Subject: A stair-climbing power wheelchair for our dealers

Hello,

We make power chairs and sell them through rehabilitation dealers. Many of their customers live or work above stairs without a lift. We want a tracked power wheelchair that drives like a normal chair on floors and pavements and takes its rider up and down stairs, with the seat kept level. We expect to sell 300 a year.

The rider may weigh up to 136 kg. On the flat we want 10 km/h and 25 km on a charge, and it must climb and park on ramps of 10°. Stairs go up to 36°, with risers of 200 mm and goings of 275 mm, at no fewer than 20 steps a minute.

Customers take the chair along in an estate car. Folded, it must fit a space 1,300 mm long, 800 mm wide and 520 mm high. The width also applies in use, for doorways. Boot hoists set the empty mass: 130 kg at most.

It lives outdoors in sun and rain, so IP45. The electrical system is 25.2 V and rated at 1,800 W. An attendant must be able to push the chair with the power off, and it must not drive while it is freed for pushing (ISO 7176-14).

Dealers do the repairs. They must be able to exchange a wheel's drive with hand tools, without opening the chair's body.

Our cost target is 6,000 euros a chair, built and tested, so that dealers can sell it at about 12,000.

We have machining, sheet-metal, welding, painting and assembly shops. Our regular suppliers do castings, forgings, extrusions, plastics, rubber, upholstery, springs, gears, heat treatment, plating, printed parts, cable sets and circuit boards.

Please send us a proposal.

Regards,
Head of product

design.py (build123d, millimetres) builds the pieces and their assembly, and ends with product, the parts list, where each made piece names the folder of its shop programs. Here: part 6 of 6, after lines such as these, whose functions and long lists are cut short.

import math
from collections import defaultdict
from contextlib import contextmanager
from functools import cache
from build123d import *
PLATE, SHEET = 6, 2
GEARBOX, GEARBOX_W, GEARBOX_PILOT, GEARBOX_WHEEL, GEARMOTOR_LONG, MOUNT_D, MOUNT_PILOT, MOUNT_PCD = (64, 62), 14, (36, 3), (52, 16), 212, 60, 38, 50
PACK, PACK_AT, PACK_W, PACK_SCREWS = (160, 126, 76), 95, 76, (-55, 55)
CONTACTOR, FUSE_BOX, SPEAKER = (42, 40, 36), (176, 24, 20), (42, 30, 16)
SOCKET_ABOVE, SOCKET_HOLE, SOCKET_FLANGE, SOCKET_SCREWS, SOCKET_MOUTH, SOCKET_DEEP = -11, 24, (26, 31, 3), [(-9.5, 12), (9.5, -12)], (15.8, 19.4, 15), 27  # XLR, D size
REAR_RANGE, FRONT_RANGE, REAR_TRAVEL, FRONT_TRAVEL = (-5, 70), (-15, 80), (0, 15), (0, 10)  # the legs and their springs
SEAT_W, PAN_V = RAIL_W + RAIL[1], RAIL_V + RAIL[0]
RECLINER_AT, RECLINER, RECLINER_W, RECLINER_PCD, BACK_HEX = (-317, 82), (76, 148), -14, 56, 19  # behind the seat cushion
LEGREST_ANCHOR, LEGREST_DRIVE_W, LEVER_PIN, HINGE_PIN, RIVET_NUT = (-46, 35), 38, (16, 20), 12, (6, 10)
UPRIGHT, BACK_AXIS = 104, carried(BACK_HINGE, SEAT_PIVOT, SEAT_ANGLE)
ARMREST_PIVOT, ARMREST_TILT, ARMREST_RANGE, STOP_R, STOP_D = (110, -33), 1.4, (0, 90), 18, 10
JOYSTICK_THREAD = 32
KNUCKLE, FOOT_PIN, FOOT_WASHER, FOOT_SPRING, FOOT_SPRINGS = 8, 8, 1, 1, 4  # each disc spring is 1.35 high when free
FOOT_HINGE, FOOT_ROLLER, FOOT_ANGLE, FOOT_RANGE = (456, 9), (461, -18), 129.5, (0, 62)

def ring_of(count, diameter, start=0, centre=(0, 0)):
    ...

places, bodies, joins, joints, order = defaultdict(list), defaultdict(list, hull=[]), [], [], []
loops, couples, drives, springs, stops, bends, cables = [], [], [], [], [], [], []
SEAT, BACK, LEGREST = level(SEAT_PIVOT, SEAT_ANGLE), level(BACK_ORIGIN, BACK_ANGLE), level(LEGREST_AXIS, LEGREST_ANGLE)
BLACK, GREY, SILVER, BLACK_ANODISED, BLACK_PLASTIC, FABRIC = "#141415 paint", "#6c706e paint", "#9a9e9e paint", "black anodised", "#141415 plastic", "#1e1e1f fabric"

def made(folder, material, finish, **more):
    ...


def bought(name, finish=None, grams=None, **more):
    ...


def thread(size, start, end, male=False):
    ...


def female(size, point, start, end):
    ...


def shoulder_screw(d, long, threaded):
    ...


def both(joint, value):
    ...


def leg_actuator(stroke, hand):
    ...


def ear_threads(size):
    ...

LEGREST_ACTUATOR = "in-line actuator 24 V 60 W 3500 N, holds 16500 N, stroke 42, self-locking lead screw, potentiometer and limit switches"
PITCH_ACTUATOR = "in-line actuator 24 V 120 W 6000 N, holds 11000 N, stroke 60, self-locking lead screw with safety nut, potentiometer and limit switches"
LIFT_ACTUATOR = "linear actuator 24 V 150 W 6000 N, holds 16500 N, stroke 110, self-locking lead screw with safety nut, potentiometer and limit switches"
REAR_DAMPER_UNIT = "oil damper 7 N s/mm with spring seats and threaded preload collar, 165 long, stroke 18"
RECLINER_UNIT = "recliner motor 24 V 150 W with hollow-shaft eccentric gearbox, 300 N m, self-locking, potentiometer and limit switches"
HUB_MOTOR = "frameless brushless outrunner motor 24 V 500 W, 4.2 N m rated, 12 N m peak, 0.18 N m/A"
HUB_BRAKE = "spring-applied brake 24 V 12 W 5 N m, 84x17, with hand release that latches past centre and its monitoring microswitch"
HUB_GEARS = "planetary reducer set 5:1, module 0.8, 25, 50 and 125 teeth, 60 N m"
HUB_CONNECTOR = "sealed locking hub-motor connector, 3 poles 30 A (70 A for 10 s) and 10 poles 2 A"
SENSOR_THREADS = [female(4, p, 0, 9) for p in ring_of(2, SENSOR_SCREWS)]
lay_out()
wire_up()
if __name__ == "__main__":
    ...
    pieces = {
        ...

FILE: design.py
        "Lidar": bought("solid-state lidar 5 V 2 W, IP67, field 120 x 90 degrees", BLACK_PLASTIC, 50, threads=SENSOR_THREADS),
        "Button screw M4x8": {"bought": "ISO7380 M4x8", "finish": "blackened steel"},
        "Button screw M4x10": {"bought": "ISO7380 M4x10", "finish": "blackened steel"},
        "Radar": bought("reversing radar 5 V 1 W, IP67, field 120 x 80 degrees", BLACK_PLASTIC, 35, threads=SENSOR_THREADS),
        "Tail cradle": made("tail_cradle", "PA12", BLACK_PLASTIC),
        "Charge socket": bought("XLR chassis socket, D size, 3 poles, 29.4 V 8 A with inhibit pin", BLACK_PLASTIC, 30, threads=[female(3, p, -SHEET, -SHEET - SOCKET_FLANGE[2]) for p in SOCKET_SCREWS]),
        "Socket cap": bought("tethered sealing cap IP65 for an XLR socket", "black rubber", 3, material="rubber EPDM"),
        "Contactor": bought("sealed main contactor IP67 24 V 120 A", BLACK_PLASTIC, 190, threads=ear_threads(CONTACTOR)),
        "Fuse box": bought("sealed fuse box IP67 with bus bars, main fuse 32 V 100 A and branch fuses", BLACK_PLASTIC, 220, threads=ear_threads(FUSE_BOX)),
        "Speaker": bought("sealed speaker 8 ohm 2 W", BLACK_PLASTIC, 30, threads=ear_threads(SPEAKER)),
        "Gap pad": bought("thermal gap pad 3 W/mK 12x44x7, 30 Shore 00", "#8a8f99 rubber", 9, material="silicone"),
        "Left hull plate": made("left_hull_plate", "aluminium 6061-T6", BLACK),
        "Sunk screw M5x16": {"bought": "ISO10642 M5x16", "finish": "blackened steel"},
        "Sunk screw M8x20": {"bought": "ISO10642 M8x20", "finish": "blackened steel"},
        "Button screw M5x12": {"bought": "ISO7380 M5x12", "finish": "blackened steel"},
        "Slide strip": made("slide_strip", "acetal (POM)", BLACK_PLASTIC),
        "Tail strip": made("tail_strip", "acetal (POM)", BLACK_PLASTIC),
        "Track spacer": made("track_spacer", "aluminium 6061-T6", BLACK_ANODISED),
        "Sunk screw M6x16": {"bought": "ISO10642 M6x16", "finish": "blackened steel"},
        "Leg housing": made("leg_housing", "aluminium 6061-T6", BLACK_ANODISED),
        "Leg shaft": made("leg_shaft", "alloy steel 42CrMo4", "steel"),
        "Leg bush": bought("bronze plain bearing ISO 4379 25x30x20 with graphite plugs", "brass", 36),
        "Leg seal": bought("radial lip seal 25x32x4", "black rubber", 2, material="rubber NBR"),
        "Cable sleeve": bought("rubber grommet sleeve 8.6x10x6", "black rubber", 0.15, material="rubber EPDM"),
        "Encoder ring": bought("magnet ring for absolute angle sensor 25x31", "steel", 25),
        "Encoder head": bought("absolute magnetic angle sensor 5 V", BLACK_PLASTIC, 5),
        "Cap screw M3x8": {"bought": "ISO4762 M3x8", "finish": "blackened steel"},
        "Rear crank": made("rear_crank", "alloy steel 42CrMo4", "zinc steel"),
        "End washer": made("end_washer", "structural steel S355", "zinc steel"),
        "Button screw M4x12": {"bought": "ISO7380 M4x12", "finish": "blackened steel"},
        "Front crank": made("front_crank", "alloy steel 42CrMo4", "zinc steel"),
        "Drive board": made("drive_board", "FR4", "green plastic"),
        "Cap screw M3x6": {"bought": "ISO4762 M3x6", "finish": "blackened steel"},
        "Drive gasket": made("drive_gasket", "foam", "black rubber"),
        "Drive hood": made("drive_hood", "ASA", BLACK_PLASTIC),
        "Grommet 8": bought("sealing grommet IP67 for a cable of 8 mm", "black rubber", 0.5, material="rubber EPDM"),
        "Grommet 4": bought("sealing grommet IP67 for a cable of 4 mm", "black rubber", 0.5, material="rubber EPDM"),
        "Button screw M3x6": {"bought": "ISO7380 M3x6", "finish": "blackened steel"},
        "Right leg actuator": bought(leg_actuator(86, "right"), BLACK, 1200),
        "Right leg actuator rod": bought(leg_actuator(86, "right"), "steel", 280),
        "Clevis pin": made("clevis_pin", "alloy steel 42CrMo4", "zinc steel"),
        "Clip 8": bought("DIN6799 8"),
        "Left leg actuator": bought(leg_actuator(86, "left"), BLACK, 1200),
        "Left leg actuator rod": bought(leg_actuator(86, "left"), "steel", 280),
        "Tie spacer": made("tie_spacer", "aluminium 6063-T6", "aluminium"),
        "Tie rod": made("tie_rod", "alloy steel 42CrMo4", "zinc steel"),
        "Rod washer": bought("washer ISO 7093 M8", "zinc steel", 6),
        "Button screw M8x16": {"bought": "ISO7380 M8x16", "finish": "blackened steel"},
        "Right front actuator": bought(leg_actuator(60, "right"), BLACK, 1120),
        "Right front actuator rod": bought(leg_actuator(60, "right"), "steel", 230),
        "Left front actuator": bought(leg_actuator(60, "left"), BLACK, 1120),
        "Left front actuator rod": bought(leg_actuator(60, "left"), "steel", 230),
        "Track motor": bought("brushless motor 24 V 400 W with right-angle planetary gearbox 60:1, with brake and encoder", BLACK, 3000, threads=[female(5, p, end * GEARBOX[1] / 2, end * (GEARBOX[1] / 2 - 14)) for p in ring_of(4, MOUNT_PCD, 45) for end in (-1, 1)]),
        "Track motor output": bought("brushless motor 24 V 400 W with right-angle planetary gearbox 60:1, with brake and encoder", "steel", 220),
        "Motor mount": made("motor_mount", "aluminium 6061-T6", "aluminium"),
        "Sunk screw M5x80": {"bought": "ISO10642 M5x80", "finish": "blackened steel"},
        "Drive shaft": made("drive_shaft", "alloy steel 42CrMo4", "steel"),
        "Bearing 6002 inner": {"bought": "BEARING 6002"},
        "Bearing 6002 outer": {"bought": "BEARING 6002"},
        "Key": bought("parallel key DIN 6885 A 5x5x40", "steel", 8),
        "Sprocket": made("sprocket", "aluminium 7075-T6", BLACK_ANODISED),
        "Set screw M6x12": {"bought": "ISO4026 M6x12", "finish": "blackened steel"},
        "Idler": made("idler", "acetal (POM)", BLACK_PLASTIC),
        "Idler axle": made("idler_axle", "free-cutting steel 11SMnPb30", "zinc steel"),
        "Bearing 6001 inner": {"bought": "BEARING 6001"},
        "Bearing 6001 outer": {"bought": "BEARING 6001"},
        "Idler spacer": bought("steel spacer 12x16x5", "zinc steel", 3),
        "Tension axle": made("tension_axle", "free-cutting steel 11SMnPb30", "zinc steel"),
        "Belt cords": bought("endless aramid cord ply 58 wide, 20 kN", "#2a2a22 fabric", 170),
        "Belt": made("belt", "rubber NR", "black rubber"),
        "Snub roller": made("snub_roller", "acetal (POM)", BLACK_PLASTIC),
        "Right outer plate": made("right_outer_plate", "aluminium 6061-T6", BLACK),
        "Keeper washer": bought("washer ISO 7093 M4", "zinc steel", 0.8),
        "Button screw M4x6": {"bought": "ISO7380 M4x6", "finish": "blackened steel"},
        "Set screw M4x20": {"bought": "ISO4026 M4x20", "finish": "blackened steel"},
        "Left outer plate": made("left_outer_plate", "aluminium 6061-T6", BLACK),
        "Rear deck": made("rear_deck", "aluminium 5052-H32", BLACK),
        "Grommet": bought("rubber grommet for a 26 hole", "black rubber", 2, material="rubber EPDM"),
        "Lift arm": made("lift_arm", "structural steel S355", BLACK),
        "Lift pivot tube": made("lift_pivot_tube", "structural steel S355", BLACK),
        "Lift brace": made("lift_brace", "structural steel S355", BLACK),
        "Lift head tube": made("lift_head_tube", "structural steel S355", BLACK),
        "Pitch lug": made("pitch_lug", "structural steel S355", BLACK),
        "Pivot bush": bought("flanged plain bearing 16x20x16, flange 24x2", "brass", 15),
        "Pivot shim": bought("shim set DIN 988 16x22, chosen at assembly, 0.8 thick as drawn", "steel", 1.1),
        "Lift actuator": bought(LIFT_ACTUATOR, BLACK, 1350),
        "Lift actuator rod": bought(LIFT_ACTUATOR, "steel", 330),
        "Lift pin": made("lift_pin", "steel C45", "zinc steel"),
        "Clip 10": bought("DIN6799 10"),
        "Pitch actuator": bought(PITCH_ACTUATOR, BLACK, 1000),
        "Pitch actuator rod": bought(PITCH_ACTUATOR, "steel", 230),
        "Lift shaft": made("lift_shaft", "steel C45", "zinc steel"),
        "Front deck": made("front_deck", "aluminium 5052-H32", BLACK),
        "Nose wedge": made("nose_wedge", "PA12", BLACK_PLASTIC),
        "Entry plate": bought("snap-in membrane cable entry plate IP65, 16 ways", "black rubber", 7, material="rubber EPDM"),
        "Main board": made("main_board", "FR4", "green plastic"),
        "Actuator board": made("actuator_board", "FR4", "green plastic"),
        "Control gasket": made("control_gasket", "foam", "black rubber"),
        "Control hood": made("control_hood", "ASA", BLACK_PLASTIC),
        "Button screw M5x16": {"bought": "ISO7380 M5x16", "finish": "blackened steel"},
        "Battery": bought("lithium-ion pack 7S 25.2 V 22.4 Ah, sealed, with protection board, 60 A fuse, thermistor and CAN fuel gauge", BLACK_PLASTIC, 3300, threads=[female(5, (x, 0), 0, 10) for x in PACK_SCREWS]),
        "Button screw M5x10": {"bought": "ISO7380 M5x10", "finish": "blackened steel"},
        "Battery lid": made("battery_lid", "aluminium 5052-H32", BLACK),
        "Right track cover": made("right_track_cover", "aluminium 5052-H32", GREY),
        "Button screw M5x8": {"bought": "ISO7380 M5x8", "finish": "blackened steel"},
        "Tail plate": made("tail_plate", "aluminium 6061-T6", GREY),
        "Left track cover": made("left_track_cover", "aluminium 5052-H32", GREY),
        "Centre cover": made("centre_cover", "ASA", BLACK_PLASTIC),
        "Seat cross tube": made("seat_cross_tube", "mild steel S235", BLACK),
        "Recliner bracket": made("recliner_bracket", "structural steel S355", BLACK),
        "Right seat rib": made("seat_rib", "structural steel S355", BLACK),
        "Seat stub": made("seat_stub", "mild steel S235", BLACK),
        "Legrest lug": made("legrest_lug", "structural steel S355", BLACK),
        "Seat rail": made("seat_rail", "mild steel S235", BLACK),
        "Back bracket": made("back_bracket", "structural steel S355", BLACK),
        "Seat lug": made("seat_lug", "structural steel S355", BLACK),
        "Left seat rib": made("seat_rib", "structural steel S355", BLACK),
        "Legrest bush": bought("flanged plain bearing ISO 3547 12x14x9, flange 1", "brass", 4),
        "Tube plug": bought("polyethylene tube plug 30x20", BLACK_PLASTIC, 2),
        "Rivet nut": bought("blind rivet nut M4, flush head", "zinc steel", 1.2, threads=[female(4, (0, 0), 0, RIVET_NUT[1])]),
        "Seat nose": made("seat_nose", "aluminium 6063-T6", BLACK_ANODISED),
        "Cap screw M4x12": {"bought": "ISO4762 M4x12", "finish": "blackened steel"},
        "Seat corner": made("seat_corner", "ABS", BLACK_PLASTIC),
        "Leg beam": made("leg_beam", "aluminium 6063-T6", BLACK_ANODISED),
        "Beam plug": made("beam_plug", "PA12", BLACK_PLASTIC),
        "Step sensor": bought("snap-in ultrasonic step sensor 5 V 0.5 W", BLACK_PLASTIC, 20),
        "Lever pin": made("lever_pin", "alloy steel 42CrMo4", "zinc steel"),
        "Legrest actuator": bought(LEGREST_ACTUATOR, BLACK, 500),
        "Legrest actuator rod": bought(LEGREST_ACTUATOR, "steel", 130),
        "Right knuckle": made("right_knuckle", "structural steel S355", BLACK),
        "Ankle plate": made("ankle_plate", "structural steel S355", BLACK),
        "Button screw M6x14": {"bought": "ISO7380 M6x14", "finish": "blackened steel"},
        "Friction washer": bought("bronze friction washer 10.2x20x1", "brass", 2),
        "Small roller": made("small_roller", "acetal (POM)", BLACK_PLASTIC),

        "Shoulder screw 8x20 short": shoulder_screw(8, 20, KNUCKLE),
        "Left knuckle": made("left_knuckle", "structural steel S355", BLACK),
        "Footplate": made("footplate", "aluminium 5052-H32", BLACK),
        "Foot rib": made("foot_rib", "aluminium 6061-T6", BLACK),
        "Foot disc spring": bought("disc spring DIN 2093 B 20, 20x10.2x0.8", "steel", 1.5),
        "Shoulder screw 10x20 short": shoulder_screw(10, 20, KNUCKLE),
        "Dowel 8x24": {"bought": "hardened dowel pin ISO 8734 8x24", "finish": "steel", "material": "bearing steel 100Cr6"},
        "Hinge pin": made("hinge_pin", "steel C45", "zinc steel"),
        "Hinge shim": bought("shim set DIN 988 12x18, chosen at assembly, 0.8 thick as drawn", "steel", 0.9),
        "Hinge washer": bought("washer ISO 7093 M6", "blackened steel", 3),
        "Recliner": bought(RECLINER_UNIT, BLACK, 2200, threads=[female(8, p, 0, 18) for p in ring_of(4, RECLINER_PCD, 45)]),
        "Recliner output": bought(RECLINER_UNIT, "steel", 400, threads=[thread(5, (0, 16, RECLINER[1] + 7), (0, BACK_HEX / 2, RECLINER[1] + 7))]),
        "Back crank": made("back_crank", "structural steel S355", BLACK),
        "Stay stud": made("stay_stud", "alloy steel 42CrMo4", "blackened steel"),
        "Cap screw M8x20": {"bought": "ISO4762 M8x20", "finish": "blackened steel"},
        "Seat shaft": made("seat_shaft", "steel C45", "zinc steel", threads=[female(8, (0, 0), end * (SEAT_W + PLATE), end * (SEAT_W + PLATE - 17)) for end in (-1, 1)]),
        "Pivot cap": made("pivot_cap", "free-cutting steel 11SMnPb30", "blackened steel", threads=[thread(8, (0, 0, -3), (0, 0, -13), male=True)]),
        "Seat pan": made("seat_pan", "aluminium 5052-H32", BLACK),
        "Seat cushion": made("seat_cushion", "foam", FABRIC),
        "Lap belt": bought("lap belt of 48 mm polyester webbing with buckle and anchor plates", FABRIC, 210),
        "Button screw M6x40": {"bought": "ISO7380 M6x40", "finish": "blackened steel"},
        "Lock nut M6": {"bought": "ISO7040 M6", "finish": "blackened steel"},
        "Back board": made("back_board", "aluminium 5052-H32", BLACK),
        "Back arm": made("back_arm", "aluminium 6061-T6", BLACK),
        "Back rib": made("back_rib", "aluminium 6063-T6", "aluminium"),
        "Button screw M5x14": {"bought": "ISO7380 M5x14", "finish": "blackened steel"},
        "Spine": made("spine", "aluminium 6061-T6", BLACK),
        "Back stay": made("back_stay", "structural steel S355", BLACK),
        "Stay bush": bought("flanged plain bearing ISO 3547 10x12x9, flange 1", "brass", 3),
        "Cap screw M6x25": {"bought": "ISO4762 M6x25", "finish": "blackened steel"},
        "Back shell": made("back_shell", "ASA", "#2b2b2d plastic"),
        "Shell block": made("shell_block", "PA12", BLACK_PLASTIC),
        "Tapping screw 2.9x9.5": {"bought": "TAPPING 2.9x9.5"},
        "Wing spacer": bought("aluminium spacer 5.5x12x6", BLACK_ANODISED, 1.4),
        "Push plate": made("push_plate", "aluminium 6061-T6", BLACK),
        "Push bar": made("push_bar", "aluminium 6061-T6", BLACK_ANODISED),
        "Side wing": made("side_wing", "ABS", BLACK_PLASTIC),
        "Button screw M5x25": {"bought": "ISO7380 M5x25", "finish": "blackened steel"},
        "Armrest disc spring": bought("disc spring DIN 2093 23x12.2x1.25", "steel", 3),
        "Right armrest beam": made("right_armrest_beam", "aluminium 5052-H32", SILVER),
        "Armrest block": made("armrest_block", "aluminium 6061-T6", SILVER),
        "Armrest plug": made("armrest_plug", "aluminium 6063-T6", BLACK_ANODISED),
        "Pod bar": made("pod_bar", "structural steel S355", BLACK),
        "Button screw M5x20": {"bought": "ISO7380 M5x20", "finish": "blackened steel"},
        "Thumb screw": bought("knurled thumb screw DIN 653 M5x20", "blackened steel", 12, material="free-cutting steel 11SMnPb30", threads=[thread(5, (0, 0, 0), (0, 0, -20), male=True)]),
        "Armrest pad": made("armrest_pad", "foam", "black rubber"),
        "Armrest panel": made("armrest_panel", "ABS", BLACK_PLASTIC),
        "Reflector": bought("self-adhesive red reflector 22x30", "#8a1016 plastic", 2),
        "Armrest hub": made("armrest_hub", "aluminium 6061-T6", BLACK_ANODISED),
        "Seat washer": bought("hardened and ground washer 10.1x18x3, 45 HRC", "steel", 4),
        "Dowel 10x60": {"bought": "hardened dowel pin ISO 8734 10x60", "finish": "steel", "material": "bearing steel 100Cr6"},
        "Pod top": made("pod_top", "PA12", BLACK_PLASTIC),
        "Screen": bought("TFT display 3.2 inch 3.3 V", "#101014 plastic", 30),
        "Stop key": bought("red latching stop and power key switch 24 V 3 A, IP67", "#e02828 plastic", 4),
        "Joystick": bought("Hall joystick 5 V, two axes with two channels each, with bellows that seal on the panel", "black rubber", 55, threads=[thread(JOYSTICK_THREAD, (0, 0, -1), (0, 0, -7), male=True)]),
        "Joystick knob": bought("Hall joystick 5 V, two axes with two channels each, with bellows that seal on the panel", BLACK_PLASTIC, 8),
        "Joystick nut": bought("ring nut M32x1", BLACK_PLASTIC, 2, threads=[female(JOYSTICK_THREAD, (0, 0), 0, 4)]),
        "Keypad": made("keypad", "silicone", "#3c3c3e rubber"),
        "Pod board": made("pod_board", "FR4", "green plastic"),
        "Pod base": made("pod_base", "PA12", BLACK_PLASTIC),
        "Pod gasket": made("pod_gasket", "foam", "black rubber"),
        "Pod grommet": bought("moulded-on strain relief grommet IP67 for a cable of 4 mm", "black rubber", 0.5, material="rubber EPDM"),
        "Insert": bought("INSERT M5x8"),
        "Tapping screw 2.9x13": {"bought": "TAPPING 2.9x13"},
        "Pod clamp": made("pod_clamp", "structural steel S355", BLACK),
        "Sunk screw M5x20": {"bought": "ISO10642 M5x20", "finish": "blackened steel"},
        "Inline plug": bought("inline connector M12, 5 poles", BLACK_PLASTIC, 25),
        "Shoulder screw 12x30": shoulder_screw(12, 30, 16),
        "Left armrest beam": made("left_armrest_beam", "aluminium 5052-H32", SILVER),
        "Back cushion": made("back_cushion", "foam", FABRIC),
        "Back shaft": made("back_shaft", "steel C45", "blackened steel"),
        "Set screw M5x6": {"bought": "ISO4026 M5x6", "finish": "blackened steel"},
        "Back bush": bought("flanged plain bearing 16x24x8, flange 30x2", "brass", 18),
        "Back shim": bought("shim set DIN 988 16x22, chosen at assembly, 1.8 thick as drawn", "steel", 2.5),
        "Back pin": made("back_pin", "alloy steel 42CrMo4", "blackened steel"),
        "Head plate": made("head_plate", "structural steel S355", "zinc steel"),
        "Headrest": made("headrest", "foam", "#303030 fabric"),
        "Head bracket": made("head_bracket", "aluminium 6063-T6", BLACK_ANODISED),
        "Head stem": made("head_stem", "aluminium 6061-T6", BLACK),
        "Button screw M8x30": {"bought": "ISO7380 M8x30", "finish": "blackened steel"},
        "Lock nut M8": {"bought": "ISO7040 M8", "finish": "blackened steel"},
        "Button screw M10x35": {"bought": "ISO7380 M10x35", "finish": "blackened steel"},
        "Lock nut M10": {"bought": "ISO7040 M10", "finish": "blackened steel"},
        "Right rear arm": made("right_rear_arm", "aluminium 6061-T6", BLACK),
        "Dowel 16x50": {"bought": "hardened dowel pin ISO 8734 16x50", "finish": "steel", "material": "bearing steel 100Cr6"},
        "Dowel 8x50": {"bought": "hardened dowel pin ISO 8734 8x50", "finish": "steel", "material": "bearing steel 100Cr6"},
        "Right rear carrier": made("right_rear_carrier", "aluminium 6061-T6", BLACK),
        "Knee bush": bought("flanged plain bearing ISO 3547 16x18x12, flange 1", "brass", 6),
        "Rear damper rod": bought(REAR_DAMPER_UNIT, "steel", 70),
        "Bump buffer": bought("polyurethane bump buffer 8x18x20", "black rubber", 5, material="rubber PU"),
        "Rear buffer": bought("polyurethane bump buffer 8x18x28, 85 Shore A, 100 N/mm and rising", "black rubber", 7, material="rubber PU"),
        "Rear spring": made("rear_spring", "spring steel", "#e0201c paint"),
        "Rear damper body": bought(REAR_DAMPER_UNIT, "aluminium", 140),
        "Damper pin": made("damper_pin", "steel C45", "zinc steel"),
        "Clip 6": bought("DIN6799 6"),
        "Rear stay": made("rear_stay", "structural steel S700MC", BLACK),
        "Mudguard": made("mudguard", "PP", BLACK_PLASTIC),
        "Shoulder screw 8x20": shoulder_screw(8, 20, 11),
        "Nut M6": bought("ISO4032 M6"),
        "Hub axle": made("hub_axle", "alloy steel 42CrMo4", "steel"),
        "Lead sleeve": bought("rubber grommet sleeve 6.6x7.7x5", "black rubber", 0.07, material="rubber EPDM"),
        "Hub socket": bought(HUB_CONNECTOR, BLACK_PLASTIC, 8),
        "Hub cover": made("hub_cover", "aluminium 6061-T6", BLACK_ANODISED),
        "Cover ring": bought("ORING 105x1.5"),
        "Bearing 6809 inner": {"bought": "BEARING 6809"},
        "Bearing 6809 outer": {"bought": "BEARING 6809"},
        "Hub seal": bought("radial lip seal 45x52x4", "black rubber", 3, material="rubber NBR"),
        "Brake": bought(HUB_BRAKE, "zinc steel", 520),
        "Brake disc": bought(HUB_BRAKE, "steel", 30),
        "Brake release": bought(HUB_BRAKE, "steel", 6),
        "Release switch": bought(HUB_BRAKE, BLACK_PLASTIC, 0.5),
        "Rotor cover": made("rotor_cover", "aluminium 6061-T6", BLACK_ANODISED),
        "Bearing 6804 inner": {"bought": "BEARING 6804"},
        "Bearing 6804 outer": {"bought": "BEARING 6804"},
        "Stator carrier": made("stator_carrier", "aluminium 6061-T6", "aluminium"),
        "Stator": bought(HUB_MOTOR, "copper", 520),
        "Board spacer": bought("nylon spacer 3.2x6x2", BLACK_PLASTIC, 0.05),
        "Hall board": made("hall_board", "FR4", "green plastic"),
        "Button screw M3x10": {"bought": "ISO7380 M3x10", "finish": "blackened steel"},
        "Rotor hub": made("rotor_hub", "aluminium 6061-T6", "aluminium"),
        "Rotor": bought(HUB_MOTOR, "steel", 260),
        "Bearing 6802 inner": {"bought": "BEARING 6802"},
        "Bearing 6802 outer": {"bought": "BEARING 6802"},
        "Hub shell": made("hub_shell", "aluminium 6061-T6", BLACK_ANODISED),
        "Sun gear": bought(HUB_GEARS, "steel", 14),
        "Planet carrier": bought(HUB_GEARS, "steel", 250),
        "Ring gear": bought(HUB_GEARS, "steel", 100),
        "Set screw M4x5": {"bought": "ISO4026 M4x5", "finish": "blackened steel"},
        "Sunk screw M3x10": {"bought": "ISO10642 M3x10", "finish": "blackened steel"},
        "Axle washer": bought("washer ISO 7093 M5", "zinc steel", 1),
        "Release lever": made("release_lever", "structural steel S355", BLACK),
        "Hub plug": bought(HUB_CONNECTOR, BLACK_PLASTIC, 14),
        "Rim": made("rim", "aluminium A356", BLACK),
        "Tyre": made("tyre", "rubber NR", "black rubber"),
        "Cap ring": bought("ORING 111x2.5"),
        "Rear cap": made("rear_cap", "ASA", BLACK_PLASTIC),
        "Damper spacer": bought("nylon spacer 8x14x8", BLACK_PLASTIC, 1),
        "Right arm cheek": made("right_arm_cheek", "aluminium 6061-T6", BLACK),
        "Cap screw M6x40": {"bought": "ISO4762 M6x40", "finish": "blackened steel"},
        "Arm cap": made("arm_cap", "rubber EPDM", "black rubber"),
        "Front lever": made("front_lever", "aluminium 6061-T6", BLACK_ANODISED),
        "Damper stud": made("damper_stud", "alloy steel 42CrMo4", "zinc steel"),
        "Right front carrier": made("right_front_carrier", "aluminium 6061-T6", BLACK),
        "Lever bush": bought("flanged plain bearing ISO 3547 35x39x12, flange 2", "brass", 28),
        "Damper rod": bought("oil damper with spring seats, 125 long, stroke 14", "steel", 70),
        "Front spring": made("front_spring", "spring steel", "#e0201c paint"),
        "Damper body": bought("oil damper with spring seats, 125 long, stroke 14", "aluminium", 110),
        "Lever cap": made("lever_cap", "structural steel S355", BLACK),
        "Button screw M4x20": {"bought": "ISO7380 M4x20", "finish": "blackened steel"},
        "Front stay": made("front_stay", "aluminium 6061-T6", BLACK),
        "Roller bracket": made("roller_bracket", "aluminium 7075-T6", BLACK_ANODISED),
        "Roller core": made("roller_core", "aluminium A380", "aluminium"),
        "Roller": made("roller", "rubber NR", "#232323 rubber"),
        "Roller sleeve": made("roller_sleeve", "brass C360", "brass"),
        "Roller pin": made("roller_pin", "alloy steel 42CrMo4", "zinc steel"),
        "Cap screw M5x20": {"bought": "ISO4762 M5x20", "finish": "blackened steel"},
        "Front cap": made("front_cap", "ASA", BLACK_PLASTIC),
        "Left rear arm": made("left_rear_arm", "aluminium 6061-T6", BLACK),
        "Left rear carrier": made("left_rear_carrier", "aluminium 6061-T6", BLACK),
        "Left arm cheek": made("left_arm_cheek", "aluminium 6061-T6", BLACK),
        "Left front carrier": made("left_front_carrier", "aluminium 6061-T6", BLACK),
    }

    product = {
        "name": "Stair-climbing tracked power wheelchair",
        "yearly": 300,
        "pieces": pieces,
        "bodies": bodies,
        "joins": joins,
        "joints": joints,
        "stops": stops,
        "loops": loops,
        "couples": couples,
        "springs": springs,
        "bends": bends,
        "drives": drives,
        # Pack rail, 25.2 V, 100 A: both packs (two cores of 10 mm2 each, behind the pack's own 60 A fuse) and the charging socket (29.4 V, 8 A, 1 mm2, 10 A fuse) meet in the fuse box.
        #   With one pack cut out, the main board holds the drives to 50 A. The box's 3 A branch passes through the main board to the key in the pod.
        # RUN, 25.2 V, 1.1 A: from the key to the contactor's coil and, in the bus cables, to the logic and gate drivers of every board. With the key out, nothing draws current.
        # Drive rail, 25.2 V, 100 A: from the fuse box through the contactor and back (16 mm2, 100 A fuse) to its branch fuses: 30 A and two cores of 4 mm2 for each
        #   drive board (M4 studs) and each actuator board (XT60).
        # Logic rails, each board's own, from RUN: main 5 V 2 A and 3.3 V; drive 12 V and 3.3 V; actuator and pod 5 V and 3.3 V.
        # Six drive boards (three 60 V half bridges, 25 A, 65 A for 10 s, and a 0.5 A brake output): one for each hub and track motor, by a cable of three phases of
        #   2.5 mm2, brake pair, release switch pair, Hall and thermistor leads. The hub cables pass through the leg shafts, and end in a plug in each wheel's axle.
        # Two actuator boards (four 40 V bridges each, 20 A peak), by cables of motor pair and feedback leads; coding pins key each of the eight motor plugs to its own socket. Right: its rear and front leg, both legrest actuators side by side,
        #   backrest. Left: its rear and front leg, seat lift, both pitch actuators side by side. Each reads the angle sensors of its two legs and the potentiometers of its two seat axes.
        # Main board: gyroscope, radio, the rail's voltage, and CAN bus to all boards and both packs' gauges; a cable each to both lidars, radar, step sensor, speaker,
        #   contactor coil, and the charging socket's inhibit pin, which holds the contactor off.
        # Pod board: keys, 5 V joystick and screen, by the pod's lead. The stop key breaks RUN: the contactor cuts the drive rail, the six brake outputs
        #   lose their gates, so that the brakes close even on a rolling chair, and the lead screws hold.
        # A lever on each hub frees its brake, to push the chair on its wheels; the tracks have none, as they would run away on a stair. A switch in each brake opens as
        #   its lever is thrown, and so does a broken lead: that drive board then keeps its bridges off and reports on the bus, and the main board drops the contactor
        #   and warns, so the chair can't be driven until all four levers are back (ISO 7176-14). The track motors' plugs bridge that input.
        # The boards lie under two gasketed hoods; packs, fuse box, contactor and actuators are sealed units, and the hull drains through its floor.
        "cables": cables,
        "order": order,
        "tools": [{"on": "Seat pan-1", "at": list((SEAT * Pos(-90, 0, 100)).position), "payload_kg": 136}],
        "carries": [{"on": ["Seat pan-1"], "newtons": 1335}],
        "show": [
            {"move": {"backrest": UPRIGHT, "seat lift": 14, "seat pitch": 14, "legrest": -6}, "seconds": 1.5},
            {"move": {**both("armrest", ARMREST_RANGE[1]), "footplate": FOOT_RANGE[1], "seat lift": 34, "seat pitch": 44, "legrest": -10}, "seconds": 1},
            {"move": {**both("rear leg", REAR_RANGE[0]), **both("front leg", FRONT_RANGE[0]), **both("track", 540), "seat pitch": 16, "legrest": 20, "joystick.tilt": 10}, "seconds": 1.5},
            {"move": {**both("rear leg", 7), **both("front leg", 0), "seat pitch": 44, "legrest": -10, "joystick.tilt": 0}, "seconds": 1},
            {"move": {**both("rear wheel", 540), **both("front wheel", 540)}, "seconds": 1},
        ],
        "spec": {"grams": 100000, "size": [1150, 707, 450], "volts": 25.2, "watts": 1800, "ip": 45},
    }
